We need a battery machine that drives itself round a standing pallet and wraps it in stretch film. The buyer is a rental firm. Their units go to a different warehouse every week, get hit by pallet trucks and are run by people who had five minutes of training. They'd take 300 a year. Build cost should stay under about €7,000, and their own fitters must be able to mend it.

Loads start at 600 by 600 mm, have no upper size and stand up to 2 m tall. The film has to catch the pallet itself, so start no higher than 120 mm off the floor. Reels are the usual 500 mm ones on a 76 mm core, up to 275 mm across and 20 kg. Stretch the film by at least 200 %, because film is what the customers pay for every day. We want 50 m/min or better on the straights and 60 pallets on a charge, then an overnight charge from any wall socket. Stay with 24 V and 850 W of motors in all. Floors are dusty, slope up to 3 % and sit in unheated halls, 0 to 40 °C.

It travels by van. Parked with a full reel it must fit a tail lift of 2.0 by 1.5 m, pass a 2.6 m door and weigh under 450 kg. A forklift must be able to pick it up with forks up to 120 wide and 40 thick. People walk about while it runs, so it has to stop before its body reaches anyone, and the film carriage must neither crush a foot nor fall. EN 415-6 applies.

---

The machine has to find its own way round loads nobody has measured, with people beside it, carrying 20 kg of film up to 2 m. I take the worst cases as a full reel at the top of the mast, a 3 % slope, and a leg in the way at full speed.

**Following a load nobody has measured**

I could steer with a motor and a scanner, or let the load steer. A scanner is costly, has to be set up at each site and sits where pallet trucks hit. So a rubber wheel on an arm feels along the load, and the arm is bolted to the steered front yoke. A spring turns the yoke toward the load. Driving straight, the spring pulls about 490 N on a 60 mm arm, 29 N·m. The feeler touches 337 mm ahead of the kingpin, so it presses with 29 / 0.337 = 86 N. A very light, loose stack may shift under that, which is the price of having no steering motor, and a tall one could come down on someone. So the feeler wheel is clamped 100 mm up, where its 85 mm tyre bears on the deck boards of a 144 mm pallet but not on the goods, as it would some 90 mm higher; goods that overhang the pallet then pass closer to the machine. The rear wheel clears a pallet's corner by only 100 mm, so I still have to ask the buyer how far goods overhang. How the wheel rolls past the fork openings has to be tested.

The yoke swings 45° toward the load and 60° away. A tongue on it meets rubber buffers under the deck, so blows do not pass through the steering lever. A sensor reads a spiral on that lever. Each corner of the load shows as a peak in the angle, and four peaks make a lap.

Traction is one bought transaxle at the rear with 250 mm wheels. Rolling drag at 3 % of 390 kg is 115 N and the slope adds another 115 N. The axle's rated 34 N·m gives 34 / 0.125 = 272 N, so 230 N is covered. The differential lets the machine turn round corners without scrubbing.

**Stopping before the body arrives**

At 65 m/min, 1.08 m/s, the stop circuit takes 50 ms, or 54 mm. The brake gives 150 / 0.125 = 1,200 N at the tyres. Braking unloads those tyres, so on a floor that grips with 0.6 I expect about 2.7 m/s², which is 1.08² / (2 × 2.7) = 216 mm. With 15 mm to trip, that makes 285 mm. A foam edge that deep would be a bulky block that tears. A sprung steel band, 100 mm tall and standing clear of the nose, gives about 300 mm of empty travel and bends back. Each end is clamped to a rocker on an upright pin, and a notched cam on the rocker opens a switch after 2° of swing. That would leave only some 15 mm, too thin with people about, so the controller holds the machine to 50 m/min, which needs 15 + 42 + 128 = 185 mm and leaves some 115. A dusty floor takes more, so it needs testing there; if braking falls below 1.4 m/s², the band must be deeper. The axle can reach 80 m/min, but the band is too short for that, so speeds over 50 are locked behind a code for fenced bays. The feeler wheel stands level with the band, which bulges sideways when its nose is pushed in, so the band's travel has to be tested with the wheel beside it. The wheel also reaches some 340 mm further right than the band, and would strike someone beside the load first. It needs a sprung guard of its own, with a stop switch and enough travel to stop in, which isn't in the model yet.

**Hanging 72 kg behind the axle**

The carriage weighs about 52 kg and the reel 20. Taken at the reel's axis, 442 mm behind the drive axle, that is 32 kg·m. A counterweight would eat the mass limit. Instead the two 32 kg batteries stand 450 mm ahead of the axle and give back 29 kg·m. By my estimate the front wheels lift at nearly 10° with a full reel at the top. Heels on the ribs under the mast touch the floor after 3° of rearing and catch the machine.

The mast is 3 mm sheet folded to a 190 by 160 mm channel with a slot. The trolley's rollers run inside it, where trucks can't hit them. Bending is slight: 706 N at 232 mm from the mast's middle is 164 N·m, about 3 MPa. With the same load 277 mm behind the chain and guide rollers 210 mm apart, each of a pair carries about 470 N. The upper pair bends the mast's 3 mm lips, probably its weakest place, some 15 mm from the side wall; that stress has still to be worked out.

For the lift I compare a screw with a chain. A screw for 1.66 m of travel is dear and needs its own dust cover. An 08B-1 chain is on any fitter's shelf. The 200 W worm gearmotor lifts 1,000 N at 83 mm/s against the 706 N needed. A spring brake holds the carriage, and a separate roped arrester takes over if chain or key fails. Under the carriage hangs a light plate with 15 mm of travel. It opens a switch after 2 mm, and the carriage runs on about 83 × 0.07 = 6 mm. The plate reaches under a full reel too, 276 mm across there. Cut like the carriage's bottom plate it would stop up to 82 mm short, and a foot caught there would open no switch and bear at least the reel's own 20 kg, since the reel can lift off its hub. The wide end draws the plate's centre of gravity toward the reel, so two of its three hangers stand close to the reel. The centre then lies about 27 mm inside their triangle, and the plate hangs level. Lifted at the reel's edge it tilts. By my estimate a cam still rises at least 0.43 times as far as the foot does, so a switch opens within 2 / 0.43 = 4.7 mm. With the run-on that is some 11 mm, of at least 15 there.

**Stretching the film before it reaches the load**

A brake on the reel alone would stretch the film by pulling on the load, which tips light stacks. Two rubbered rollers geared together keep that force inside the carriage. Gears of 75 and 22 teeth give a speed ratio of 3.41, so 240 % of stretch. A middle gear makes both turn the same way and leaves 44 mm between the rollers. A gate pushes the film in there, so threading needs no fingers at a nip. A coded switch stops the machine while the gate is open. The fast roller has 5.9 N·m rated, or 147 N at its 40 mm radius. I expect thick film to need nearly all of it, so this drive has little in hand. A sprung dancer sets its speed.

**Building 300, and mending them**

Three hundred a year pays for jigs but not for casting dies or injection tools. The frame, yoke, mast and carriage are therefore mostly laser-cut and folded mild steel, MIG-welded and powder coated. The deck is 15 mm plate, thick enough to be tapped for the batteries' rods. It is heavy, but meant for rental. The shell is vacuum-formed ABS with 3° of draft. Its M6 screws sit in 8 mm holes: over a 540 mm row, 20 °C moves the plastic about 0.8 mm against the steel. Gears are C45, hobbed and blackened. Transaxle, gearmotors, wheels, bearings, switches and drives are bought.

The tiller's cable runs down the hollow kingpin. The carriage's cable runs in an energy chain inside the mast. Mast, carriage, tiller, transaxle and lift motor part at plugs.

Assembly starts with the welded chassis, then transaxle, yoke and feeler. The mast is built up lying down with its trolley and chain, then set on four M12 bolts. The carriage comes from its own bench and hangs on two dowels while its screws go in. Tray, batteries and shell follow, then tiller and bumper. For service the hatch opens over batteries and tray, and the chain is tightened by a jack screw outside the mast.

**Against the brief**

- Loads from 600 by 600: four corner peaks a lap expected; to be tested.
- Load height 2 m: met. The reel's upper edge reaches about 2.2 m.
- Film start 120 mm: to be tested. The reel's lower edge stops about 90 mm up, at the limit sensor, but film narrows as it stretches, and that may use up the 30 mm left; the carriage must then hang lower.
- Reel 500 × 275 mm, 76 core, 20 kg: met. A full reel passes the gear cover by 4.5 mm.
- Stretch 200 %: the gearing gives 240; force on thick film to be tested. If it falls short, a fast gear of up to 25 teeth still gives 200, with the middle gear's hole moved to suit.
- 50 m/min on straights: the axle reaches 80, with 50 as the limit outside fenced bays; met only if the stopping tests bear out that limit.
- 24 V, 850 W: met, 400 + 200 + 250.
- 60 pallets a charge: to be tested. 80 % of 2,640 Wh leaves 35 Wh each, about two and a half minutes at full power before losses.
- Overnight charge: met on paper, 110 Ah at 15 A is 7.3 hours plus the final taper, from 100 to 240 V.
- 3 % slope: driving alone takes 230 of 272 N. That leaves 42 N for the film's pull; more draws on the axle's short-time peak of 560 N, so wrapping on the slope is to be tested.
- Dust and 0 to 40 °C: to be tested, above all the battery's range in the cold. The bumper and trip switches are IP67.
- Parked size 2.0 × 1.5 m: met, 1.76 × 1.25 m. Door 2.6 m: met, 2.32 m over the lifting eye.
- Mass 450 kg: the nominal figure is 340 kg, but my tally of the assemblies comes nearer 390. Both pass; to be weighed.
- Forks 120 × 40: they fit, as the entries are 150 × 45 mm. The lift itself is to be tested: nearly all the weight sits on the rear fork, and the closed channels must keep the machine from tipping off it.
- Stopping before the body arrives: not met yet, as the feeler wheel still lacks its guard and stop switch; the band is to be tested. At the limit of 50 m/min some 115 mm is left on the level. Down a 3 % slope, with 2.4 m/s², it needs about 201 mm and leaves some 100. At 65 m/min that slope would take about 312 mm, more than the band gives.
- Crushing and falling: trip plate and arrester, to be tested, the plate above all at the reel's edge, where it tilts.
- EN 415-6: to be assessed, with performance levels for the stop circuit and the speed limit.
- €7,000: not costed; the parts list has to be priced before release. Load-led steering, folded sheet, the formed shell and bought drives serve it.
- Repair by the renter's fitters: served by plugs, standard chain and bearings.
- Hits by pallet trucks: not shown; the blow that skirts, bumper and mast can take has to be worked out.
- Five minutes of training: to be tested with newcomers.

design.py (build123d, millimetres) builds the pieces and their assembly, and ends with product, the parts list, where each made piece names the folder of its shop programs. Part 1 of 7:

FILE: design.py
"""Self-propelled pallet stretch wrapper. x runs rearward from the drive axle, y to the machine's right, z up from the floor."""
import math
from functools import cache

from build123d import *


# ---- Standard parts: (head diameter or width across flats, height, key) by thread
PITCH = {3: 0.5, 4: 0.7, 5: 0.8, 6: 1, 8: 1.25, 10: 1.5, 12: 1.75}
CLEAR = {3: 3.4, 4: 4.5, 5: 5.5, 6: 6.6, 8: 9, 10: 11, 12: 13.5}
CAP_HEAD = {4: (7, 4, 3), 5: (8.5, 5, 4), 6: (10, 6, 5), 8: (13, 8, 6), 10: (16, 10, 8), 12: (18, 12, 10)}
BUTTON_HEAD = {3: (5.7, 1.65, 2), 4: (7.6, 2.2, 2.5), 5: (9.5, 2.75, 3), 6: (10.5, 3.3, 4), 8: (14, 4.4, 5), 10: (17.5, 5.5, 6)}
HEX_HEAD = {8: (13, 5.3), 10: (16, 6.4), 12: (18, 7.5)}
SUNK_HEAD = 2.24  # ISO 10642, times the thread
NUT = {4: (7, 3.2), 5: (8, 4.7), 6: (10, 5.2), 8: (13, 6.8), 10: (16, 8.4), 12: (18, 10.8)}
THIN_NUT = {12: (18, 6), 20: (30, 10)}
NYLON_NUT_H = {4: 5, 5: 6.2, 8: 9.2, 10: 11.4, 12: 14.4}
WASHER = {4: (4.3, 9, 0.8), 5: (5.3, 10, 1), 6: (6.4, 12, 1.6), 8: (8.4, 16, 1.6), 10: (10.5, 20, 2)}
WEDGE_WASHER, TOOTHED_WASHER = (21.4, 39, 3.4), (6.4, 11, 1)
LARGE_WASHER = {5: (5.3, 15, 1.2), 6: (6.4, 24, 2), 8: (8.4, 30, 2.5)}
BEARING = {6900: (10, 22, 6, 13.8), 6204: (20, 47, 14, 28.6), 6006: (30, 55, 13, 38)}  # bore, outside, width, inner ring
SEAT_GRIP = {6900: 0.012, 6204: 0.02, 6006: 0.02}  # by which a seat is smaller than the outer ring pressed into it
STUB_PLAY = {6900: 0.01, 6204: 0.02}  # by which a fixed stub is smaller than the inner ring that slides on it
SENSOR_D, SENSOR_L, SENSOR_HOLE = 12, 66, 12.4  # sensors, M12 x 1
CARRIAGE_CABLE = 11  # rated for energy chains
CONNECTOR, CONNECTOR_FLANGE, CONNECTOR_CUT, CONNECTOR_ENTRY = (43, 73, 74), (93, 5), (35, 60), (55, 32)  # heavy-duty connector, size 10B: housing with hood, flange, cut-out, height and length of the gland
CONNECTOR_HOLES = [(u * 16, v * 41.5) for u in (-1, 1) for v in (-1, 1)]
PLUNGER = {12: (6, 20, 14, 7, 25, 24), 16: (8, 26, 19, 8, 31, 29)}  # index plungers by their fine thread: pin (also its travel), thread's length, hexagon and its height, knob and its height
SWITCH, SWITCH_NOSE, SWITCH_ROLLER, SWITCH_TRAVEL = (40, 30, 16), 22, 10, 5  # roller plunger switches; they open after 2 mm
SWITCH_HOLES = [(8 - SWITCH_NOSE - SWITCH[0], y) for y in (-10, 10)]  # from the roller's middle
CIRCLIP = {12: (11.5, 1.7, 3.3), 16: (15.2, 2.2, 3.7)}  # DIN 471 by shaft: groove, width at the back and at the lugs
P_CLIP = {6: (4, 10, 10), 11: (5, 12, 14)}  # cushioned clips by cable: screw, width, and from the screw to the cable
CLIP_BAND = 1.5  # steel with its rubber

# ---- Chassis
HALF = 330  # half the width over the skirts
DECK_Z, DECK_T = 258, 15  # the deck carries mast, batteries and kingpin, with ribs and a beam under it
DECK_TOP = DECK_Z + DECK_T
DECK_EDGE = [(-700, 90, 60), (-640, 270, 60), (-578, HALF, 20), (70, HALF), (130, 300, 30), (210, 150, 20), (210, 98, 6), (290, 98, 5)]  # right half
SKIRT_T, SKIRT_Z = 6, 15
SKIRT_FRONT, SKIRT_REAR, SKIRT_NOTCH = -590, -135, (-550, 138)
RIGHT_SKIRT_FRONT = -470  # cut back, so that the feeler arm clears it with the steering buffer squeezed flat
FORK_X, FORK_W, FORK_H = (-510, -183), 150, 45  # middles and clear size of the entries, for forks up to 40 thick; skirts and channels stay 10 off the tyres
FORK_Z, FORK_NOTCH = DECK_Z - FORK_H - SKIRT_T, 6
BULKHEAD_X, BULKHEAD_T, BULKHEAD_Z = -240, SKIRT_T, 45
BEAM_X, BEAM_W, BEAM_H, BEAM_WALL, BEAM_R = -420, 80, 160, 10, 20  # hollow section between the skirts, behind the bumper's ends
RIB_Y, RIB_T, RIB_H, RIB_END = 88, 8, 50, 285
RIB_HEEL = 36  # the ribs end in heels as low as the skirts, which catch the machine when it has reared by 3 degrees
SADDLE_Y, SADDLE_L, SADDLE_W, SADDLE_T, SADDLE_Z, SADDLE_BOLT = 215, 160, 50, 6, 160, 42
RAIL_X, RAIL_T, RAIL_H = (-555, 25), 6, 28
LOOM_HOLES, LOOM_HOLE = [(-74, 2), (-640, -205), (-345, 298)], 20
SKIRT_LOOM, EARTH_AT = (-345, 170), (-90, 280)

# ---- Traction
WHEEL_D, WHEEL_W, WHEEL_RIM, WHEEL_Y, WHEEL_HUB_L = 250, 60, 212, 262, 50
AXLE_Z, AXLE_D, AXLE_KEY = WHEEL_D / 2, 25, (8, 7, 32)
AXLE_TUBE, GEARBOX_R, GEARBOX_W = 56, 78, 100
TRACTION_AT, TRACTION_D, TRACTION_END, TRACTION_PLUG = (-125, -10), 110, 240, 130  # motor with its brake

# ---- Steering; the yoke's sizes count from the kingpin
KINGPIN_X, STEER_RIGHT, STEER_LEFT = -627, 45, 60  # further left, the parked tiller would meet the shell
KINGPIN_BORE, KINGPIN_FLATS, KINGPIN_THREAD = 12, 24, 20  # the bore passes the tiller's plug
HOUSING_D, HOUSING_SHOULDER, HOUSING_Z, HOUSING_H = 70, 78, 224, 86
HOUSING_TOP, SHIM_T = HOUSING_Z + HOUSING_H, 1
LEVER_Z, LEVER_ANGLE = HOUSING_TOP + SHIM_T, 90 - (STEER_RIGHT + STEER_LEFT) / 2  # the lever stays on the kingpin's right, and so does the spring
LEVER_T, LEVER_W, SPRING_ARM = 10, 32, 60
LOBE_R, LOBE_RISE, LOBE_OVER = 45, 0.1, 9  # a spiral on the lever: its radius on the right stop, its rise a degree, and how far it runs past that stop and past straight ahead
CORNER_ANGLE, CORNER_LUG = 255, (70, 32, 4)  # an analogue sensor reads the spiral, and each peak of the steering angle is a corner, on loads from 600 x 600
STOP_R, STOP_Z, STOP_BUFFER, STOP_LUG, TONGUE = 64, 232, (40, 30, 8, 23), (48, 10), (44, 12)  # a tongue on the yoke meets buffers under the deck, so no blow passes through the lever
SPRING_Z, SPRING_D, SPRING_WIRE, SPRING_L, SPRING_FREE, SPRING_COILS = 366, 50, 5.5, 300, 220, 26  # 330 to 720 N
ANCHOR_REACH, ANCHOR_W, ANCHOR_LEG, ANCHOR_T, SPRING_BOLT, TILLER_PLUG_Z = 352, 56, 32, 5, 120, 410  # the spring is hooked on slack, and the eye bolt's nut draws it
YOKE_FRONT, YOKE_REAR, YOKE_HALF, YOKE_Z, YOKE_TOP, YOKE_T = -166, 124, 50, 87, 203, 10
FRONT_D, FRONT_W, FRONT_RIM, FRONT_RIBS, FRONT_TRAIL, FRONT_AXLE = 200, 50, 142, 10, 11, 20
FRONT_Y, FRONT_HUB_L = 64, 58

# ---- Tiller
PIVOT, PIVOT_D, TILLER_DOWN = (-190, 106), 16, 60  # the lowered tiller passes over the bumper at both locks
TUBE, TUBE_WALL, TUBE_R = 30, 2, 4
TILLER_LEAN, TILLER_FOOT, TILLER_R, TILLER_ARC, TILLER_END = 16, (26, 72), 620, 77, 30
CHEEK_T, CHEEK_R, CHEEK_UP, CRANK_L, CRANK_W, CRANK_LEAN, CRANK_SPARE = 8, 20, 52, 50, 22, 7, (35, 6)
BUSH = (16, 18, 12, 24, 1)  # bore, outside, length, flange, flange's thickness
HUB_L = TUBE - 2 * BUSH[4] - 1
BUFFER_Z, TILLER_BUFFER, CABLE_HOLE = 188, (20, 30), 13
TILLER_CABLE, TILLER_HOLES = (44, 144), (16, 28)  # places and sizes of the cable's holes: along the tube, where the cheeks carry it, and up the yoke's front, where it passes free
TUBE_CLIP, YOKE_CLIP = (78, 4), (-46, 150)  # screws of the clips that grip the cable on both sides of the hinge
TILLER_COIL = (-100, 34)  # middle and radius of a free turn between them, which closes to 26 as the lowered tiller draws 50 of cable
TILLER_STOP_Z, TILLER_STOP_L = 168, 30  # a screw backs up the buffer when the tiller is let go
CHEEK_HEEL, YOKE_FLOOR_Z = 60, 95  # how far behind the pivot, and how high, the lowered tiller's heels lie flat under the yoke's floor
TILLER_HELD, LATCH_R, LATCH_EAR = 25, 45, 14  # a plunger drops in behind the cheek and holds the tiller clear of the hatch
HEAD, HEAD_WALL, HEAD_R, HEAD_L, HEAD_AT, HEAD_PLATE, HEAD_BACK_T, HEAD_SCREW = 60, 2, 10, 100, (10, -10), 4, 3, 21
GRIP_D, GRIP_WALL, GRIP_HALF, GRIP_R, GRIP_ON_TUBE, GRIP_ON_HEAD = 18, 1.5, 130, 40, 71, (84, 4)
GAS_AT, GAS_TUBE, GAS_ROD, GAS_BODY, GAS_EYE, GAS_PLAY = (25, 56), 18, 8, 108, (8.1, 15, 8), 0.4

# ---- Feeler
ARM, ARM_WALL, ARM_R = 35, 3, 6
ARM_ROOT, ARM_ANGLE, ARM_KNEE, ARM_RISE = (-108, YOKE_HALF + YOKE_T, 182), 19, 400, 90
ARM_REACH, ARM_OVER = 703, 60  # the rear wheel then passes a pallet's corner with 100 mm to spare
FLANGE_BOLTS = [(-38, -28), (-38, -54), (38, 0), (38, -54)]  # the front ones lie under the arm, where a driver reaches them
SPINDLE_D, SPINDLE_Z, SPINDLE_L, SPINDLE_FLAT, FEELER_DROP, FEELER_RISE = 20, 21, 318, 1.5, 8, 102
FEELER_D, FEELER_W, FEELER_BEAD, FEELER_HUB_L, FEELER_Z, FEELER_BLOCKS = 260, 85, 100, 75, 100, 28  # the tyre bears on a pallet's deck boards, below the goods
COLLAR_D, COLLAR_H, COLLAR_SCREW = 32, 14, 6

# ---- Bumper: a straight, four arcs (radius, angle) with short flats between them, and a straight
BAND_H, BAND_T, BAND_Z, BAND_START = 100, 1.5, 85, (-552, SKIRT_T - HALF)  # spring steel: it sags by 10, and gives 300 before it meets the tiller
BAND_LEAD, BAND_ARCS, BAND_FLAT, BAND_TAIL = 140, [(850, 17), (335, 93), (545, 77), (200, 36)], 6, 140
CLAMP_X, CLAMP_W, CLAMP_T, CLAMP_SCREWS = 26, 22, 3, (-41, -10, 10, 41)
BRACKET_T, BRACKET_REACH, BRACKET_TOP, BRACKET_LIP, BRACKET_GAP = 5, 63, 176, 23, 112
LEFT_SCREWS = [(-529, 33), (-491, 33), (-566, 190)]
RIGHT_SCREWS, RIGHT_BRACKET_X = [(x, BAND_Z + z) for x in (-340, -280) for z in (-30, 30)], (-465, -266)
# Each end of the band is clamped on a rocker, which turns on an upright pin. The switch's roller lies in a notch of the rocker's cam and centres it.
# A push of 12 N on the nose turns the rockers by 2 degrees within 15 mm, and opens the switches; the cam's rim then holds each plunger 1 short of its end.
ROCKER_X, ROCKER_T, ROCKER_SWING, ROCKER_PIN, ROCKER_TUBE = (2, 42), 5, 10, 12, 20
ROCKER_AT, ROCKER_PLAY, PIN_HOLE = (14, -ROCKER_T - ROCKER_TUBE / 2), 1.5, 12.1  # the pin's place counts along the band and outward
NOTCH_R, NOTCH_W, NOTCH_T, NOTCH_LIFT, NOTCH_ANGLES = 55, 44, 5, 4, (125, 30)  # the cams point inward from the band's ends by these angles, left and right
NOTCH_STOP_R, NOTCH_STOP = 33, 10  # the head of a screw ends the swing, in a window of the cam
SWITCH_PLATE, SWITCH_SETTING = (122, 54), 4  # length from the pin and width; the switch is set to the notch in a slot, by so many degrees each way

# ---- Shell: each crown is (height at which it sets in, how far it has drawn in at the top, fullness)
SHELL_WALL, SHELL_DRAFT = 3.5, 3
SHELL_HALF, SHELL_NOSE, SHELL_TAIL, SHELL_TOP = 334, -720, 245, 811
SIDE_CROWN, NOSE_CROWN, TAIL_CROWN = (310, 190, 2.5), (400, 435, 2), (310, 120, 2)
NOSE_ROUND, TAIL_ROUND = (138, 100), (130, 70)  # length of the rounded ends, low and at the top
RIM_FRONT, RIM_SIDE, RIM_REAR, NOTCH_X, ARCH_X, ARCH_R = 215, 263, 150, -595, 135, 85
SHELL_SCREW_Z, SHELL_SCREW_X = 285, [-535 + 180 * k for k in range(4)]
SHELL_HOLE = 8  # leaves the ABS room to grow
MAST_GAP = 6
OPENING = [(-280, -222, 70), (255, -222, 60), (255, 305, 20), (-70, 305, 150), (-280, 205, 70)]  # in the hatch's frame

# ---- Hatch: u runs along the machine and v up the keypad's slope, from the keypad's middle
HATCH_WALL, HATCH_GAP, HATCH_OPEN = 3.5, 2.5, 90
PANEL_AT, PANEL_TILT, PANEL_W, PANEL_H, PANEL_T, GASKET_T = (-232, -245, 721), 45, 340, 224, 2, 1
GASKET_FREE, FOIL_T, FOIL_GAP, FOIL_MARGIN = 1.5, 0.15, 0.4, 4  # the foil is free of glue over each group of keys and a margin round it
HATCH_EDGE = [(-228, -262), (-170, -265), (0, -265), (170, -265), (229, -259), (266, -239), (283, -205), (293, -146), (299, -60), (299, 100), (290, 230), (276, 300), (235, 318),
              (150, 318), (0, 317), (-110, 304), (-229, 266), (-285, 244), (-322, 218), (-339, 180), (-346, 101), (-349, 34), (-350, -40), (-346, -122), (-332, -179), (-312, -218), (-283, -243)]
POD_FLANK, POD_CREST, POD_FRONT, POD_REAR = 136, (9, 41), (-185, -335), (205, 315)
RECESS = (-235, 74, 73)  # middle, half width and height of the arch round the lock
HOOD, FINGER_NOTCH = (-264, 72, 45, 11), (-283, 84, 46)
LOCK_V, LOCK_HOLE = -197, 19.2
WINDOW = (150, 92, 30)  # half sizes and corner of the cut-out behind the keypad
HINGE_X, HINGE_AXIS, HINGE_L, HINGE_SCREW = (-140, -20), (166, 805), 60, 18
HINGE_HATCH_Y, HINGE_SHELL_Z = 78, 783  # the two rows of screws
HATCH_STRIP, SHELL_STRIP = (200, 54, 2), (220, 24, 3)  # steel strips spread the hinges' friction over the ABS
PANEL_SCREWS = [(u, v) for u in (-146, 146) for v in (-85, 85)]
GREY_KEY, GREY_KEYS = (32, 19), [(u, 48 - 25 * row) for u in (-125, -86, 86, 125) for row in range(5)]
BLUE_KEY, BLUE_KEYS = (30, 22), [(-30, 69 - 31 * row) for row in range(4)]
DISPLAY, DISPLAYS = (46, 30), [(20, 30), (20, -10)]
BUTTONS, BUTTON_HOLE, BUTTON_NUT, LOCK_NUT = [(-28, -66), (28, -66)], 22.3, (22, 26, 4), (19, 22, 3)
KEYPAD_POSTS, KEYPAD_DEPTH = [(u, v) for u in (-105.5, 105.5) for v in (-39.5, 35.5)] + [(-58, 0), (58, 0)], 10
KEYPAD_PLUG = (0, 70)
BOARD_T, BARREL_L, BUTTON_DEPTH = 1.6, 13, 45

# ---- Mast and lift; x counts from the mast's front face
MAST_X, MAST_W, MAST_D, MAST_T, MAST_SLOT, MAST_TOP = 130, 190, 160, 3, 124, 2261
FOOT_T, FOOT_BOLTS = 8, [(x, y) for x in (-50, 55) for y in (-120, 120)]
MAST_BASE = DECK_TOP + FOOT_T
CAP_X, CAP_LIP, CAP_LIP_R, EYE_X = (15, 135), 20, 8, 22
LUG = (40, 48, 25)  # the chain's anchor passes it as the trolley goes in
CAP_Z = MAST_TOP + MAST_T
COVER_T, COVER_D, COVER_SIDE, COVER_FLAT, COVER_TOP, COVER_Z = 1.5, 100, 57, 61, 2251, (1792, 1878)
COVER_STUD, COVER_TAB, TAB_SCREW_X = (74, 1814), (24, 170, 12), -14
BEACON_Z, BEACON_D, BEACON_L, BEACON_THREAD = 1744, 60, 68, 52
CHAIN_PITCH, CHAIN_ROLLER, CHAIN_PIN, CHAIN_INNER, CHAIN_W, CHAIN_H = 12.7, 8.51, 4.45, 7.75, 15, 11.8  # 08B-1
CHAIN_LINKS, CHAIN_OUTER = 306, 11.4  # pitches round the loop, anchor included, and the width between the outer plates
SPROCKET_TEETH, SPROCKET_T, SPROCKET_OD, SPROCKET_Z, CHAIN_X = 17, 7.2, 74, 2185, 35
CHAIN_R = CHAIN_PITCH / 2 / math.sin(math.pi / SPROCKET_TEETH)
CHAIN_C = (CHAIN_LINKS - SPROCKET_TEETH) / 2 * CHAIN_PITCH
IDLER_Z = SPROCKET_Z - CHAIN_C
LIFT_SHAFT, LIFT_BOLTS, LIFT_KEY = 20, [(y, z) for y in (-26.5, 26.5) for z in (-26.5, 26.5)], (6, 6, 20)
TENSIONER_T, TENSIONER_STUDS, TENSIONER_TOP, PULSE_Z = 12, [(-22, 62), (22, 62)], 100, 34
TENSIONER_TRAVEL, TENSIONER_USED = 26, 4  # two pitches, so a pair of links can come out when it is used up
JACK_LUG, JACK_Z, JACK_OUT, JACK_L = (20, 30, 10), 106, 8, 50  # the chain is tensioned from outside, under the hatch
LIMIT_Y, LIMIT_Z, LIMIT_GAP, MAST_HOLE, MAST_LOOM, MAST_PLUG = -53, (319, 2220), 2.5, 28, (-12, 1850), (34, 610)  # the socket's hood pulls off over the tray
SOCKET_BOX, SOCKET_BOX_WALL, SOCKET_PLATE_T = (50, 100, 42), 3, 4  # it stands the socket off, so that the cables turn up outside the trolley's track
MAST_WINDOW = ((27, MAST_PLUG[1] + 10), (28, 72))  # middle and size of the opening from that box into the duct
TROLLEY_Z, TROLLEY_H, TROLLEY_Y, TROLLEY_T, TROLLEY_FRONT, TROLLEY_BACK = 1315, 280, 48, 10, 14, 166
TROLLEY_W, TROLLEY_PLATE, TROLLEY_BOLTS = 250, 6, [(y, z) for y in (-112, 112) for z in (-120, 120)]
TROLLEY_DOWELS, DOWEL_D = [(y, 120) for y in (-72, 72)], 8  # the carriage hangs on them while its screws go in
GUIDE_D, GUIDE_W, GUIDE_Y, GUIDE_PLAY, GUIDE_Z, GUIDE_HUB = 50, 22, 65.5, 0.3, 105, 20
GUIDE_X, GUIDE_SLOT = (MAST_T + GUIDE_D / 2 + GUIDE_PLAY, MAST_D - MAST_T - GUIDE_D / 2 - GUIDE_PLAY), 3  # rear and side rollers are set to the mast in slots
SIDE_ROLLER, SIDE_AT, SIDE_LUG = (32, 14), (84, 100), (31, 28, 8)
ANCHOR_LINKS, ANCHOR_PLATE, ANCHOR_HOLE, ANCHOR_EDGE = 3, 10, 4.6, 6  # the anchor stands for three pitches, and a connecting link pins each end of the chain to it
ARRESTER, ARRESTER_X, ARRESTER_SCREW, ARRESTER_BAR, ROPE_X, ROPE_EYE_L = (80, 104, 34), 102, 65, (30, 180, 10), 90, 13  # it holds the carriage if chain, key or gear fails
FOOT_BUFFER, FOOT_BUFFER_X, CAP_BUFFER, CAP_BUFFER_X = (20, 25), 80, (20, 15), 30
GUARD_W, GUARD_LEG, GUARD_T, GUARD_LUG = 90, 13, 2, (60, 24, 8)
CARRIER_END, CARRIER_R, CARRIER_Y, CARRIER_Z, CARRIER_HOLES = (30, 26, 23), 60, -7, (1360, 84), [(7, -20), (23, -20)]  # energy chain; its ends lie on the mast's front wall and on the trolley
CARRIER_LUG_T, CABLE_DROP, CABLE_UNDER = 4, 78, 13  # the cable comes down inside the trolley's left side and leaves under it
CARRIER_PLAY, CARRIER_GUIDE, DUCT_Z = 2, (16, 4), (470, 1320)  # the energy chain's front leg lies between a guide strip and the cables' duct
DUCT_Y, DUCT_D, DUCT_T = (CARRIER_Y + CARRIER_END[1] / 2 + CARRIER_PLAY, 43), 16, 1.5
FEED_Y, FEED_R, FEED_Z = 35.5, 3 * CARRIAGE_CABLE, 1455  # above the duct the carriage's cable turns over flat on the wall, in three clips
CLIP_Y, CLIP_Z, CLIP = 16, (1560, 1660), (30, 12)
LIFT_DOWN, LIFT_UP = TROLLEY_Z - TROLLEY_H / 2 - MAST_BASE - FOOT_BUFFER[1], MAST_TOP - CAP_BUFFER[1] - TROLLEY_Z - TROLLEY_H / 2

# ---- Carriage; x counts from the back plate's front face, z from the top of the bottom plate
CARRIAGE_Z, BOTTOM_T, BACK_T, TOP_T, INSIDE_H = 934, 8, 6, 6, 542
CARRIAGE_TOP = INSIDE_H + TOP_T
BACK_Y, TOP_X, TOP_Y = (-125, 225), (6, 224), (-82, 224)
UPRIGHT_D, UPRIGHT_SPIGOT, UPRIGHTS = 16, (11, 5), [(14, -22), (14, 121), (212, 150)]
REEL_AT, REEL_D, REEL_H, REEL_Z, CORE_D, CORE_WALL = (140, -228), 220, 500, 12, 76, 8  # a reel of 275 passes the gear cover
REEL_SPINDLE, REEL_SPINDLE_L, REEL_JOURNAL, REEL_FLANGE, REEL_PLATE_R = 25, 450, 20, 105, 55
FRICTION_T, REEL_HUB_H, UPPER_HUB_H, DRAG_SPRING = 3, 70, 45, (34, 3, 24, 36, 4)  # spring: outside, wire, fitted, free, coils
DRAG_WASHER, DRAG_COLLAR = (25.4, 42, 2), (40, 16, 8)
CORE_PLUNGER, CORE_PLUNGER_Z = (10, 19, 6), 28  # three sprung balls drive cores of 76 to 78
MODULE, FACE_W, SLOW_TEETH, FAST_TEETH, MIDDLE_TEETH, PINION_TEETH, MOTOR_ANGLE = 2, 20, 75, 22, 32, 30, 148  # 240 per cent of stretch; the middle gear makes both rollers turn alike
SLOW_AT, ROLLER_SPAN, MIDDLE_SPIGOT = (138, 0), 124, 16
FAST_AT = (SLOW_AT[0], SLOW_AT[1] + ROLLER_SPAN)
MOTOR_AT = (SLOW_AT[0] + MODULE * (SLOW_TEETH + PINION_TEETH) / 2 * math.cos(math.radians(MOTOR_ANGLE)), SLOW_AT[1] + MODULE * (SLOW_TEETH + PINION_TEETH) / 2 * math.sin(math.radians(MOTOR_ANGLE)))
MOTOR_D, MOTOR_L, MOTOR_PILOT, MOTOR_PCD = 80, 250, 50, 65
ROLLER_D, ROLLER_TUBE, ROLLER_WALL, ROLLER_Z, ROLLER_L, PLUG_FLANGE, PLUG_L = 80, 70, 3, 8, 500, (4, 10), 22
SLEEVE_RIB, SLEEVE_GROOVE = 10, 1  # pitch and depth of the ribbing that grips the film
JOURNAL_D, GEAR_Z, GEAR_KEY = 25, CARRIAGE_TOP + 22, (6, 6, 14)
SEAT_D, SEAT_FLANGE, SEAT_H, SEAT_PCD = 55, 78, 13, 66
# The film is laid behind both rollers with the gate open, and the gate's idler pushes it in between them; it then goes round the dancer and out over the exit idler
IDLER_D, IDLER_WALL, IDLER_Z0, IDLER_L, EXIT_IDLER, END_FLOAT = 30, 4.5, 9, 506, (195, 205), 0.8
GATE_X, GATE_T, GATE_PLATE, GATE_IDLER, NIP_GAP, GATE_OPEN = 197, 2, 5, (112, ROLLER_SPAN / 2), 5, 60  # no finger passes between a guard and a roller
KNUCKLE_D, GATE_HINGE_Z, GATE_LUG_Y, GATE_LUG_T, GATE_RAMP = 16, 12, 40, 8, 25
GATE_LATCH, GATE_SWITCH, MAGNET_H = (214, 85), (214, 45), 12
WALL_T, WALL_END, WALL_LOOM_X, WALL_LOOM_Z = 3, 95, 40, (40, 440)  # walls shut the rollers' front
DANCER_AT, DANCER_ARM, DANCER_ANGLE, DANCER_SWING, DANCER_SHAFT, DANCER_T, DANCER_Z = (58, 204), 45, -100, 25, 12, 5, 1.2
SMALL_BUSH = (12, 14, 7, 20, 1)
CAM_Z, CAM_T, CAM_R, CAM_OFF, CAM_FLAT, CAM_TAIL, CAM_TAIL_W, CAM_ANGLE = CARRIAGE_TOP + 12, 6, 18, 4, 4.5, 52, 14, -85
CAM_STOP_R, CAM_PIN, CAM_POST_R, CAM_SPRING = 36, 8, 44, (24, 3, 65, 57, 8)  # spring: outside, wire, fitted, free, coils
CAM_SENSOR_Y, CAM_BRACKET_T, CAM_SENSOR_SCREWS = -42, 3, [(-12, -60), (12, -60)]
HOOD_X, HOOD_Y, HOOD_H, HOOD_T, STANDOFF_L = (2, 228), (-86, 228), 97, 1.5, 90
STANDOFFS = [(40, -71), (212, -71), (212, 212), (18, 212)]
SOCKET_AT, SENSOR_LOOM = (58, 420), (16, 100)
PHOTOCELL_AT = (208, 505)
TRIP_T, TRIP_TRAVEL, TRIP_PIN, TRIP_HOLE, TRIP_REEL_R = 3, 15, 12, 13.5, 138  # a light plate hangs under the whole carriage and a full reel; it trips after 2, and the lift runs on by 6 until its brake holds
TRIP_HANGERS, TRIP_CAMS = [(58, -92), (178, -80), (100, 178)], [((30, -100), -90), ((208, -24), 90), ((160, 208), 0)]  # each cam with the heading of its switch

# ---- Electrics; places on the tray count leftward and upward from the middle of its foot
BATTERY, BATTERY_X, BATTERY_Y = (330, 173, 220), -450, 178.5  # as far forward as the shell allows, to load the steered wheels
BATTERY_STOP, BATTERY_PLAY, SIDE_STOP_X = (120, 30, 6), 1, 90
BATTERY_CLAMP, BATTERY_ROD, ROD_SPAN = (30, 8), 255, 190
TRAY_X, TRAY_W, TRAY_H, TRAY_T, TRAY_FOOT, TRAY_SCREWS = 5, 540, 285, 4, 50, (-220, 0, 220)
STAY_HOLE = (260, 275)
UNITS = {"charger": ((-160, 80), (190, 105, 60)), "traction drive": ((30, 72), (130, 90, 45)), "contactor": ((152, 72), (50, 70, 60)), "fuse": ((230, 72), (30, 80, 35)),
         "lift drive": ((-25, 215), (64, 100, 35)), "stretch drive": ((70, 215), (64, 100, 35)), "sounder": ((148, 235), (36, 36, 25)), "isolator": ((222, 215), (56, 56, 50)),
         "branch fuses": ((130, 164), (44, 44, 30)), "safety relay": ((180, 215), (22, 100, 80)), "bus bar": ((-50, 76), (18, 100, 14))}  # place, size
UNIT_EAR, UNIT_EAR_T = 7, 3
CONTROL_AT, CONTROL_BOARD, CONTROL_POST = (-170, 215), (160, 100), 10
CONTROL_HOLES = [(u * (CONTROL_BOARD[0] / 2 - 5), v * (CONTROL_BOARD[1] / 2 - 5)) for u in (-1, 0, 1) for v in (-1, 1)]
CONTROL_PLUGS = {"supply": (62, -40), "coil": (40, -40), "corner": (18, -40), "left bumper": (-14, -40), "right bumper": (-31, -40), "stop": (-52, -40), "traction drive": (68, -16), "lift drive": (68, 0), "stretch drive": (68, 16),
                 "sounder": (62, 40), "tiller": (42, 40), "panel": (18, 40), "mast head": (-31, 40), "pulse": (-47, 40), "lower limit": (-62, 40), "carriage": (-72, 16), "safety relay": (-72, -16)}

UP, DOWN, AFT, FORE, RIGHT, LEFT = (0, 0, 1), (0, 0, -1), (1, 0, 0), (-1, 0, 0), (0, 1, 0), (0, -1, 0)
BASED = (Align.CENTER, Align.CENTER, Align.MIN)


# ---- Drawing aids
def polar(radius, angle, about=(0, 0)):
    return about[0] + radius * math.cos(math.radians(angle)), about[1] + radius * math.sin(math.radians(angle))


def about(centre, spots):
    return [(centre[0] + x, centre[1] + y) for x, y in spots]


def on(origin, z=UP, x=None):
    return Plane(origin, x_dir=x, z_dir=z).location


def profile(points, plane=Plane.XY):
    """A face through corners (x, y); a third number rounds the corner or, if negative, chamfers it."""
    if sum(a[0] * b[1] - a[1] * b[0] for a, b in zip(points, [*points[1:], points[0]])) < 0:
        points = points[::-1]
    corners, spots = [], [Vector(*p[:2]) for p in points]
    for k, spot in enumerate(spots):
        size = points[k][2] if len(points[k]) > 2 else 0
        back, ahead = (spots[k - 1] - spot).normalized(), (spots[(k + 1) % len(spots)] - spot).normalized()
        half = math.radians(back.get_angle(ahead)) / 2
        leg = size / math.tan(half) if size > 0 else -size
        corners.append((spot + back * leg, spot + (back + ahead).normalized() * (size / math.sin(half) - size) if size > 0 else None, spot + ahead * leg))
    edges = []
    for (start, middle, end), following in zip(corners, [*corners[1:], corners[0]]):
        if (end - start).length > 1e-6:
            edges.append(Edge.make_line(start, end) if middle is None else Edge.make_three_point_arc(start, middle, end))
        if (following[0] - end).length > 1e-6:
            edges.append(Edge.make_line(end, following[0]))
    return plane * Face(Wire(edges))


def mirrored(half):
    return [*half, *((p[0], -p[1], *p[2:]) for p in half[::-1])]


def folded(path, thickness, radius, plane=Plane.XY):
    """The section of bent sheet that lies to the left of path, with that inner radius (or one for each corner)."""
    spots, near, far = [Vector(*p) for p in path], [], []
    ways = [(b - a).normalized() for a, b in zip(spots, spots[1:])]
    for k, spot in enumerate(spots):
        before, after = ways[max(k - 1, 0)], ways[min(k, len(ways) - 1)]
        other = spot + Vector(-before.Y - after.Y, before.X + after.X) * (thickness / (1 + before.dot(after)))
        turn = before.cross(after).Z
        inner = radius[k - 1] if isinstance(radius, list) and 0 < k < len(ways) else radius
        radii = (0, 0) if abs(turn) < 1e-9 else (inner + thickness, inner) if turn > 0 else (inner, inner + thickness)
        near.append((spot.X, spot.Y, radii[0]))
        far.append((other.X, other.Y, radii[1]))
    return profile(near + far[::-1], plane)


def drill(place, d, depth, spots=((0, 0),)):
    """Holes that go down from the plane of place."""
    with Locations(place), Locations(*spots):
        Cylinder(d / 2, depth, align=(Align.CENTER, Align.CENTER, Align.MAX), mode=Mode.SUBTRACT)


def tap(place, d, depth, spots=((0, 0),)):
    """Blind threads, with the core hole three pitches deeper."""
    core, floor = (d - PITCH[d]) / 2, depth + 3 * PITCH[d]
    hole = Solid.revolve(profile([(0, 0), (d / 2, 0), (d / 2, -depth), (core, -depth), (core, -floor), (0, -floor - 0.6 * core)], Plane.XZ), 360, Axis.Z)
    with Locations(place), Locations(*spots):
        add(hole, mode=Mode.SUBTRACT)


def countersink(place, d, depth, spots):
    with Locations(place), Locations(*spots):
        CounterSinkHole(CLEAR[d] / 2, SUNK_HEAD * d / 2, depth, 90)


def keyseat(place, key, depth):
    half, radius = key[2] / 2, key[0] / 2
    extrude(profile(mirrored([(-half, radius, radius), (half, radius, radius)]), Plane(place)), -depth, mode=Mode.SUBTRACT)


def square_tube(size, wall, radius, plane):
    with BuildSketch(plane) as section:
        RectangleRounded(size, size, radius)
        RectangleRounded(size - 2 * wall, size - 2 * wall, radius - wall, mode=Mode.SUBTRACT)
    return section.sketch


def arc_slot(radius, half, wide, plane=Plane.XY):
    """About the origin, half degrees to each side of x."""
    with BuildSketch(plane) as slot:
        SlotArc(Edge.make_three_point_arc(polar(radius, -half), (radius, 0), polar(radius, half)), wide)
    return slot.sketch


def spun(points):
    """A round piece from the corners (radius, z) of its half section."""
    with BuildPart() as piece:
        revolve(profile(points, Plane.XZ), Axis.Z)
    return piece.part


def ring(bore, outside, length, edge=0):
    return spun([(bore / 2, 0), (outside / 2, 0, -edge), (outside / 2, length, -edge), (bore / 2, length)])


# ---- Standard parts
def hexagon(flats, z):
    with BuildSketch(Plane.XY.offset(z)) as sketch:
        RegularPolygon(flats / 2, 6, major_radius=False)
    return sketch.sketch


def shank(d, length):
    return [(0, -length), (d / 2, -length, -min(0.12 * d, 0.6)), (d / 2, 0)]


def socket_screw(section, key, top, depth):
    with BuildPart() as screw:
        revolve(profile(section, Plane.XZ), Axis.Z)
        extrude(hexagon(key, top), -depth, mode=Mode.SUBTRACT)
    return screw.part


@cache
def make_cap_screw(d, length):
    head, high, key = CAP_HEAD[d]
    return socket_screw([*shank(d, length), (head / 2, 0), (head / 2, high, -0.09 * d), (0, high)], key, high, 0.55 * d)


@cache
def make_button_screw(d, length):
    head, high, key = BUTTON_HEAD[d]
    return socket_screw([*shank(d, length), (head / 2, 0), (head / 2, 0.15 * high), (0.42 * head, 0.6 * high), (0.62 * key, high), (0, high)], key, high, 0.6 * high)


@cache
def make_sunk_screw(d, length):
    return socket_screw([*shank(d, length)[:2], (d / 2, (1 - SUNK_HEAD) * d / 2), (SUNK_HEAD * d / 2, 0), (0, 0)], BUTTON_HEAD[d][2], 0, 0.4 * d)


@cache
def make_set_screw(d, length):
    return socket_screw([*shank(d, length), (0, 0)], d / 2, 0, d / 2)


@cache
def make_hex_bolt(d, length):
    with BuildPart() as bolt:
        revolve(profile([*shank(d, length), (0, 0)], Plane.XZ), Axis.Z)
        extrude(hexagon(HEX_HEAD[d][0], 0), HEX_HEAD[d][1])
    return bolt.part


@cache
def make_nut(d, thin=False):
    return make_panel_nut(d, *(THIN_NUT if thin else NUT)[d])


@cache
def make_lock_nut(d):
    flats, high = NUT[d]
    with BuildPart() as nut:
        extrude(hexagon(flats, 0), high)
        with Locations((0, 0, high)):
            Cone(0.47 * flats, 0.4 * flats, NYLON_NUT_H[d] - high, align=BASED)
        Hole(d / 2)
    return nut.part


@cache
def make_washer(d, large=False):
    return ring(*(LARGE_WASHER if large else WASHER)[d])


def seat_for(number):
    """Diameter and depth."""
    return BEARING[number][1] - SEAT_GRIP[number], BEARING[number][2]


def stub_for(number):
    """Diameter and length."""
    return BEARING[number][0] - STUB_PLAY[number], BEARING[number][2]


@cache
def make_inner_ring(number):
    bore, _, width, inner = BEARING[number]
    return ring(bore, inner, width)


@cache
def make_outer_ring(number):
    _, outside, width, inner = BEARING[number]
    return ring(inner + 0.6, outside, width, 0.3)


@cache
def make_bush(bore, outside, length, flange, thick):
    """The flange's back lies on z = 0, the sleeve below it."""
    return spun([(bore / 2, thick - length), (outside / 2, thick - length, -0.3), (outside / 2, 0), (flange / 2, 0), (flange / 2, thick), (bore / 2, thick)])


@cache
def make_key(width, high, length):
    with BuildPart() as key:
        with BuildSketch():
            SlotOverall(length, width)
        extrude(amount=high)
    return key.part


@cache
def make_spacer(bore, outside, length):
    return ring(bore, outside, length)


@cache
def make_buffer(d, high, thread, stud):
    return spun([*shank(thread, stud), (d / 2, 0), (d / 2, high, 1), (0, high)])


@cache
def make_tapped_buffer(d, high, thread):
    return spun([(thread / 2, 0), (d / 2, 0), (d / 2, high, 1), (0, high), (0, 8), (thread / 2, 8)])


@cache
def make_connector():
    """Housing and hood, plugged; the gland points to -y."""
    wide, long, high = CONNECTOR
    with BuildPart() as connector:
        with BuildSketch():
            RectangleRounded(wide, CONNECTOR_FLANGE[0], 3)
        extrude(amount=CONNECTOR_FLANGE[1])
        with BuildSketch():
            RectangleRounded(wide, long, 6)
        extrude(amount=high)
        chamfer(connector.edges().group_by(Axis.Z)[-1], 4)
        with Locations(on((0, -long / 2, CONNECTOR_ENTRY[0]), LEFT)):
            Cylinder(12, 20, align=BASED)
            Cylinder(10, CONNECTOR_ENTRY[1], align=BASED)
        with Locations((0, 0, 26)):
            Box(wide + 5, long - 20, 10)  # locking lever
        drill(Pos(0, 0, CONNECTOR_FLANGE[1]), CLEAR[4], CONNECTOR_FLANGE[1], CONNECTOR_HOLES)
    return connector.part


def make_round_plug():
    """Panel socket with its M8 plug in it; the flange lies on z = 0."""
    return spun([(0, -14), (6, -14, -0.6), (6, 0), (8, 0), (8, 4), (5, 4), (5, 32, 2), (3.5, 40), (0, 40)])


@cache
def make_plunger_body(d):
    """The hexagon's underside lies on z = 0."""
    pin, long, flats, high, _, _ = PLUNGER[d]
    with BuildPart() as body:
        revolve(profile([*shank(d, long), (0, 0)], Plane.XZ), Axis.Z)
        extrude(hexagon(flats, 0), high)
        Hole(pin / 2 + 0.03)
    return body.part


@cache
def make_plunger_pin(d):
    """With its knob, and with the pin out."""
    pin, long, _, high, knob, tall = PLUNGER[d]
    low = high + 0.3
    return spun([*shank(pin, long + pin)[:2], (pin / 2, low), (0.31 * knob, low), (0.29 * knob, low + 0.35 * tall, 4), (knob / 2, low + 0.62 * tall, 2), (0.44 * knob, low + tall, 4), (0, low + tall)])


@cache
def make_switch_case():
    """It lies on z = 0, with the roller's middle over the origin and the plunger pointing to +x."""
    long, wide, high = SWITCH
    with BuildPart() as case:
        with Locations((-SWITCH_NOSE - long / 2, 0, 0)):
            Box(long, wide, high, align=BASED)
        with Locations(on((-SWITCH_NOSE, 0, high / 2), AFT)):
            Cylinder(6, 10, align=BASED)
        drill(on((10 - SWITCH_NOSE, 0, high / 2), AFT), 7.06, 20)
        drill(Pos(0, 0, high), CLEAR[4], high, SWITCH_HOLES)
    return case.part


@cache
def make_switch_plunger(roller=RIGHT):
    with BuildPart() as plunger:
        with Locations(on((4 - SWITCH_NOSE, 0, SWITCH[2] / 2), AFT)):
            Cylinder(3.5, SWITCH_NOSE - 7, align=BASED)
        with Locations(on((0, 0, SWITCH[2] / 2), roller)):
            Cylinder(SWITCH_ROLLER / 2, 4)
    return plunger.part


@cache
def make_p_clip(cable, nut=False):
    """Its tab lies on z = 0 round the screw; the cable runs along x, on the side of +y. A clinched nut serves where no spanner reaches."""
    screw, wide, reach = P_CLIP[cable]
    with BuildPart() as clip:
        with BuildSketch(Plane.YZ):
            with Locations((reach, CLIP_BAND + cable / 2)):
                Circle(cable / 2 + CLIP_BAND)
            add(profile([(-wide / 2, 0), (reach, 0), (reach, CLIP_BAND), (-wide / 2, CLIP_BAND)]))
            with Locations((reach, CLIP_BAND + cable / 2)):
                Circle(cable / 2 - 0.05, mode=Mode.SUBTRACT)
        extrude(amount=wide / 2, both=True)
        if nut:
            Cylinder(NUT[screw][0] / 2, CLIP_BAND + NUT[screw][1], align=BASED)
        Hole((screw if nut else CLEAR[screw]) / 2)
    return clip.part


@cache
def make_ring_terminal(d):
    with BuildPart() as terminal:
        with BuildSketch():
            Circle(d)
            Rectangle(12, 4, align=(Align.MIN, Align.CENTER))
        extrude(amount=1)
        with Locations(on((9, 0, 2.6), AFT)):
            Cylinder(2.5, 10, align=BASED)
        Hole(d / 2 + 0.2)
    return terminal.part


@cache
def make_standoff(d, length, stud):
    with BuildPart() as standoff:
        revolve(profile([*shank(d, stud), (0, 0)], Plane.XZ), Axis.Z)
        extrude(hexagon(NUT.get(d, (5.5,))[0], 0), length)
        drill(Pos(0, 0, length), d, min(2.5 * d, length - 2))
    return standoff.part


@cache
def make_sensor():
    """Its sensing face lies on z = 0, the cable leaves at the top."""
    return spun([(0, 0), (SENSOR_D / 2, 0, -0.6), (SENSOR_D / 2, SENSOR_L - 6), (4, SENSOR_L - 6), (3, SENSOR_L), (0, SENSOR_L)])


@cache
def make_grommet(hole, wall):
    return spun([(hole / 2 - 3, -2, 0.5), (hole / 2, -2), (hole / 2 + 1.2, 0), (hole / 2, 0), (hole / 2, wall), (hole / 2 + 3, wall), (hole / 2 + 3, wall + 2, 1), (hole / 2 - 3, wall + 2, 1)])


@cache
def make_panel_nut(d, flats, high):
    with BuildPart() as nut:
        extrude(hexagon(flats, 0), high)
        Hole(d / 2)
    return nut.part


def make_eye_bolt(d, length, collar, outside, inside):
    with BuildPart() as bolt:
        revolve(profile([*shank(d, length), (collar / 2, 0), (collar / 2, 0.15 * collar), (0.12 * collar, 0.3 * collar), (0, 0.3 * collar)], Plane.XZ), Axis.Z)
        with Locations(on((0, 0, outside / 2 + 1), RIGHT)):
            Torus((outside + inside) / 4, (outside - inside) / 4)
    return bolt.part


@cache
def make_dowel(d, length):
    return spun([(0, 0), (d / 2, 0, -0.5), (d / 2, length, -0.5), (0, length)])


def coil_spring(outside, wire, length):
    return ring(outside - 2 * wire, outside, length)


# ---- Chassis
KINGPIN = (KINGPIN_X, 0)
SPRING_POST = polar(SPRING_ARM, LEVER_ANGLE, KINGPIN)
BATTERY_RODS = [(BATTERY_X, side * BATTERY_Y + end * ROD_SPAN / 2) for side in (-1, 1) for end in (-1, 1)]
TRAY_BOLTS = [(TRAY_X + TRAY_FOOT - 15, y) for y in TRAY_SCREWS]


def make_deck():
    with BuildPart() as deck:
        extrude(profile(mirrored(DECK_EDGE)), DECK_T)
        top = Pos(0, 0, DECK_T)
        drill(top, HOUSING_D + 0.4, DECK_T, [KINGPIN])
        drill(top, CLEAR[12], DECK_T, [(MAST_X + x, y) for x, y in FOOT_BOLTS])
        drill(top, LOOM_HOLE, DECK_T, LOOM_HOLES)
        drill(top, 8, DECK_T, BATTERY_RODS)
        drill(top, 6, DECK_T, [*TRAY_BOLTS, EARTH_AT])
    return deck.part


def skirt(front, thread, screws, looms=()):
    """Flat, with y for the height above the floor; front: the corners of the leading edge, upward."""
    end = FORK_X[1] + FORK_W / 2 + SKIRT_T
    entries = [corner for x in FORK_X for corner in ((x - FORK_W / 2, DECK_Z), (x - FORK_W / 2, DECK_Z - FORK_H, SKIRT_T), (x + FORK_W / 2, DECK_Z - FORK_H, SKIRT_T), (x + FORK_W / 2, DECK_Z))]
    with BuildPart() as plate:
        extrude(profile([*front, (SKIRT_FRONT, DECK_Z), *entries, (end, DECK_Z), (end, FORK_Z, 2 * SKIRT_T), (SKIRT_REAR, FORK_Z, 3), (SKIRT_REAR, SKIRT_Z, 3)]), SKIRT_T)
        drill(Pos(0, 0, SKIRT_T), thread, SKIRT_T, screws)
        drill(Pos(0, 0, SKIRT_T), FORK_NOTCH, SKIRT_T, [(x, DECK_Z - FORK_H) for x in FORK_X])  # notches that centre the channels for welding
        if looms:
            drill(Pos(0, 0, SKIRT_T), LOOM_HOLE, SKIRT_T, looms)
    return plate.part


def make_left_skirt():
    return skirt([(SKIRT_NOTCH[0], SKIRT_Z, 3), (*SKIRT_NOTCH, 2), (SKIRT_FRONT, SKIRT_NOTCH[1], 2)], CLEAR[5], LEFT_SCREWS)


def make_right_skirt():
    return skirt([(RIGHT_SKIRT_FRONT, SKIRT_Z, 3), (RIGHT_SKIRT_FRONT, FORK_Z - 5, 3), (SKIRT_FRONT, FORK_Z - 5, 2)], 5, RIGHT_SCREWS, [SKIRT_LOOM])


def make_fork_channel():
    half = FORK_W / 2 + SKIRT_T
    with BuildPart() as channel:
        extrude(folded([(-half, FORK_H + SKIRT_T), (-half, 0), (half, 0), (half, FORK_H + SKIRT_T)], SKIRT_T, SKIRT_T, Plane.XZ), HALF - SKIRT_T, both=True)
    return channel.part


def make_bulkhead():
    with BuildPart() as plate:
        with BuildSketch():
            Rectangle(2 * (HALF - SKIRT_T), FORK_Z - BULKHEAD_Z, align=(Align.CENTER, Align.MIN))
        extrude(amount=BULKHEAD_T)
    return plate.part

def make_front_beam():
    with BuildPart() as beam:
        with BuildSketch():
            RectangleRounded(BEAM_W, BEAM_H, BEAM_R)
            RectangleRounded(BEAM_W - 2 * BEAM_WALL, BEAM_H - 2 * BEAM_WALL, BEAM_R - BEAM_WALL, mode=Mode.SUBTRACT)
        extrude(amount=HALF - SKIRT_T, both=True)
    return beam.part


def make_mast_rib():
    start = FORK_X[1] + FORK_W / 2 + SKIRT_T
    with BuildPart() as rib:
        extrude(profile([(start, 0, -8), (RIB_END, 0), (RIB_END, SKIRT_Z - DECK_Z, 10), (RIB_END - RIB_HEEL, SKIRT_Z - DECK_Z, 10), (RIB_END - 2 * RIB_HEEL, -RIB_H, 30),
                         (start + 40, -RIB_H, 30), (start, 10 - FORK_H - SKIRT_T)]), RIB_T)
    return rib.part


def make_axle_saddle():
    with BuildPart() as saddle:
        extrude(folded([(-SADDLE_L / 2, DECK_Z - SADDLE_Z), (-SADDLE_L / 2, 0), (SADDLE_L / 2, 0), (SADDLE_L / 2, DECK_Z - SADDLE_Z)], SADDLE_T, 8, Plane.XZ), SADDLE_W / 2, both=True)
        drill(Pos(0, 0, SADDLE_T), CLEAR[10], SADDLE_T, [(-SADDLE_BOLT, 0), (SADDLE_BOLT, 0)])
    return saddle.part


def shell_screw_at(x, side):
    """On the shell's outside, looking out."""
    return on((x, side * SHELL_HALF, SHELL_SCREW_Z), (0, side * math.cos(math.radians(SHELL_DRAFT)), math.sin(math.radians(SHELL_DRAFT))))


RAIL_MIDDLE = sum(RAIL_X) / 2
RAIL_DROP = (SHELL_SCREW_Z - DECK_TOP - (SHELL_WALL + RAIL_T) * math.sin(math.radians(SHELL_DRAFT))) / math.cos(math.radians(SHELL_DRAFT))


def make_shell_rail():
    """It stands on the deck and leans with the shell's side; the screws' row lies on the x axis."""
    with BuildPart() as rail:
        with BuildSketch():
            with Locations((0, RAIL_H / 2 - RAIL_DROP)):
                Rectangle(RAIL_X[1] - RAIL_X[0], RAIL_H)
        extrude(amount=-RAIL_T)
        drill(Pos(), 6, RAIL_T, [(x - RAIL_MIDDLE, 0) for x in SHELL_SCREW_X])
    return rail.part


def make_kingpin_housing():
    """Its shoulder lies on the deck."""
    seat, width = seat_for(6006)
    return spun([(seat / 2, 0, -0.8), (HOUSING_D / 2, 0, -1), (HOUSING_D / 2, DECK_TOP - HOUSING_Z), (HOUSING_SHOULDER / 2, DECK_TOP - HOUSING_Z), (HOUSING_SHOULDER / 2, HOUSING_H, -1), (seat / 2, HOUSING_H, -0.8),
                 (seat / 2, HOUSING_H - width), (24, HOUSING_H - width), (24, width), (seat / 2, width)])


def make_stop_lug():
    """x points up from the buffer's axis."""
    wide, thick = STOP_LUG
    with BuildPart() as lug:
        extrude(profile(mirrored([(-STOP_BUFFER[0] / 2 - 2, wide / 2, 10), (DECK_Z - STOP_Z, wide / 2)])), -thick)
        drill(Pos(), STOP_BUFFER[2], thick)
    return lug.part


CORNER_Z = LEVER_Z + LEVER_T / 2


def make_corner_lug():
    """x points up from the sensor's axis."""
    _, wide, thick = CORNER_LUG
    with BuildPart() as lug:
        extrude(profile(mirrored([(DECK_TOP - CORNER_Z, wide / 2), (wide / 2, wide / 2, 8)])), thick)
        drill(Pos(0, 0, thick), SENSOR_HOLE, thick)
    return lug.part


def make_spring_anchor():
    """An upright channel; its back lies on x = 0 and its legs point to the spring."""
    with BuildPart() as anchor:
        extrude(folded([(-ANCHOR_LEG, -ANCHOR_W / 2), (0, -ANCHOR_W / 2), (0, ANCHOR_W / 2), (-ANCHOR_LEG, ANCHOR_W / 2)], ANCHOR_T, ANCHOR_T), TILLER_PLUG_Z - DECK_TOP + 16)
        drill(on((0, 0, SPRING_Z - DECK_TOP), AFT), CLEAR[8], ANCHOR_T)
        drill(on((0, 0, TILLER_PLUG_Z - DECK_TOP), AFT), SENSOR_HOLE, ANCHOR_T)
    return anchor.part


# ---- Traction
def make_transaxle():
    with BuildPart() as case:
        with BuildSketch(Plane.XZ):
            Circle(GEARBOX_R)
            with Locations(TRACTION_AT):
                Circle(TRACTION_D / 2 + 5)
            add(profile([(0, -GEARBOX_R + 4), (0, GEARBOX_R - 4), (TRACTION_AT[0], TRACTION_AT[1] + TRACTION_D / 2), (TRACTION_AT[0], TRACTION_AT[1] - TRACTION_D / 2)]))
        extrude(amount=GEARBOX_W / 2, both=True)
        with Locations(on((0, 0, 0), RIGHT)):
            Cylinder(AXLE_TUBE / 2, 2 * WHEEL_Y - 4)
        with Locations(on((TRACTION_AT[0], 0, TRACTION_AT[1]), RIGHT)):
            Cylinder(TRACTION_D / 2, TRACTION_END - 45, align=BASED)
            Cylinder(TRACTION_D / 2 - 8, TRACTION_END, align=BASED)  # brake
        with Locations(on((TRACTION_AT[0], TRACTION_END - 12, TRACTION_AT[1]), DOWN)):
            Cylinder(5, TRACTION_D / 2 + 20, align=BASED)  # its release lever, reached behind the right skirt
        with Locations((TRACTION_AT[0] + 35, TRACTION_PLUG, TRACTION_AT[1] + 30)):
            Box(22, 40, 36, align=BASED)  # keyed plug of motor and brake
        with Locations((0, -SADDLE_Y, SADDLE_Z - AXLE_Z - 7), (0, SADDLE_Y, SADDLE_Z - AXLE_Z - 7)):
            Box(2 * SADDLE_BOLT + 26, SADDLE_W - 6, 14)
        drill(Pos(0, 0, SADDLE_Z - AXLE_Z), CLEAR[10], 14, [(x, y) for x in (-SADDLE_BOLT, SADDLE_BOLT) for y in (-SADDLE_Y, SADDLE_Y)])
        with Locations(on((0, 0, 0), RIGHT)):
            Cylinder(15.03, 2 * WHEEL_Y, mode=Mode.SUBTRACT)
            Cylinder(25, 25.2, mode=Mode.SUBTRACT)  # room of the differential's side gears
    return case.part


AXLE_KEY_AT = WHEEL_Y + WHEEL_HUB_L / 2


def make_half_shaft():
    end = WHEEL_Y + WHEEL_HUB_L - 0.5
    with BuildPart() as shaft:
        revolve(profile([(0, 0.1), (24, 0.1), (24, 12.5), (15, 12.5), (15, WHEEL_Y), (AXLE_D / 2, WHEEL_Y), (AXLE_D / 2, end, -1), (0, end)], Plane.XZ), Axis.Z)
        keyseat(on((AXLE_D / 2, 0, AXLE_KEY_AT), AFT, UP), AXLE_KEY, 4)
        drill(Pos(0, 0, end), 8, 22)
    return shaft.part


def make_drive_wheel():
    """The hub's inner end lies on z = 0."""
    rim, out = WHEEL_RIM / 2, 6 + WHEEL_W
    with BuildPart() as wheel:
        revolve(profile([(AXLE_D / 2, 0), (28, 0), (28, 36, 4), (rim - 6, 36, 4), (rim - 6, 6), (rim, 6), (rim, out, 1), (rim - 6, out, 2), (rim - 15, 42, 8), (28, 42, 4), (22, WHEEL_HUB_L, 3), (AXLE_D / 2, WHEEL_HUB_L)], Plane.XZ), Axis.Z)
        with Locations((AXLE_D / 2, 0, 0)):
            Box(6.6, AXLE_KEY[0], WHEEL_HUB_L, align=BASED, mode=Mode.SUBTRACT)
    return wheel.part


def make_drive_tyre():
    with BuildPart() as tyre:
        revolve(profile([(WHEEL_RIM / 2, 6), (WHEEL_D / 2, 8, 4), (WHEEL_D / 2, 4 + WHEEL_W, 4), (WHEEL_RIM / 2, 6 + WHEEL_W)], Plane.XZ), Axis.Z)
        with Locations((0, 0, 12), (0, 0, WHEEL_W)), PolarLocations(WHEEL_D / 2, 36, 5):
            Box(6, 4, 20, mode=Mode.SUBTRACT)  # grooves in the shoulders
    return tyre.part


# ---- Steering
KINGPIN_FOOT, KINGPIN_SHOULDER = YOKE_TOP - YOKE_T - 6, LEVER_Z + LEVER_T - 0.5
KINGPIN_TOP = KINGPIN_SHOULDER + 16
CRANK_PIN = polar(CRANK_L, -90 - CRANK_LEAN, PIVOT)


def make_kingpin():
    """z counts from the floor."""
    seat, _, _, inner = BEARING[6006]
    with BuildPart() as pin:
        revolve(profile([(KINGPIN_BORE / 2, KINGPIN_FOOT, -1), (seat / 2, KINGPIN_FOOT, -1), (seat / 2, YOKE_TOP), (inner / 2, YOKE_TOP), (inner / 2, HOUSING_Z), (seat / 2, HOUSING_Z), (seat / 2, KINGPIN_SHOULDER, -0.5),
                         (KINGPIN_THREAD / 2 - 1.1, KINGPIN_SHOULDER), (KINGPIN_THREAD / 2 - 1.1, KINGPIN_SHOULDER + 3), (KINGPIN_THREAD / 2, KINGPIN_SHOULDER + 3), (KINGPIN_THREAD / 2, KINGPIN_TOP, -1), (KINGPIN_BORE / 2, KINGPIN_TOP, -1)], Plane.XZ), Axis.Z)
        with Locations(*[(0, side * (KINGPIN_FLATS / 2 + 5), LEVER_Z - 0.5) for side in (-1, 1)]):
            Box(seat, 10, LEVER_T + 1, align=BASED, mode=Mode.SUBTRACT)  # flats that drive the lever
    return pin.part


def make_kingpin_spacer():
    seat, _, width, inner = BEARING[6006]
    return ring(seat + 0.4, inner - 1, HOUSING_H - 2 * width, 0.5)
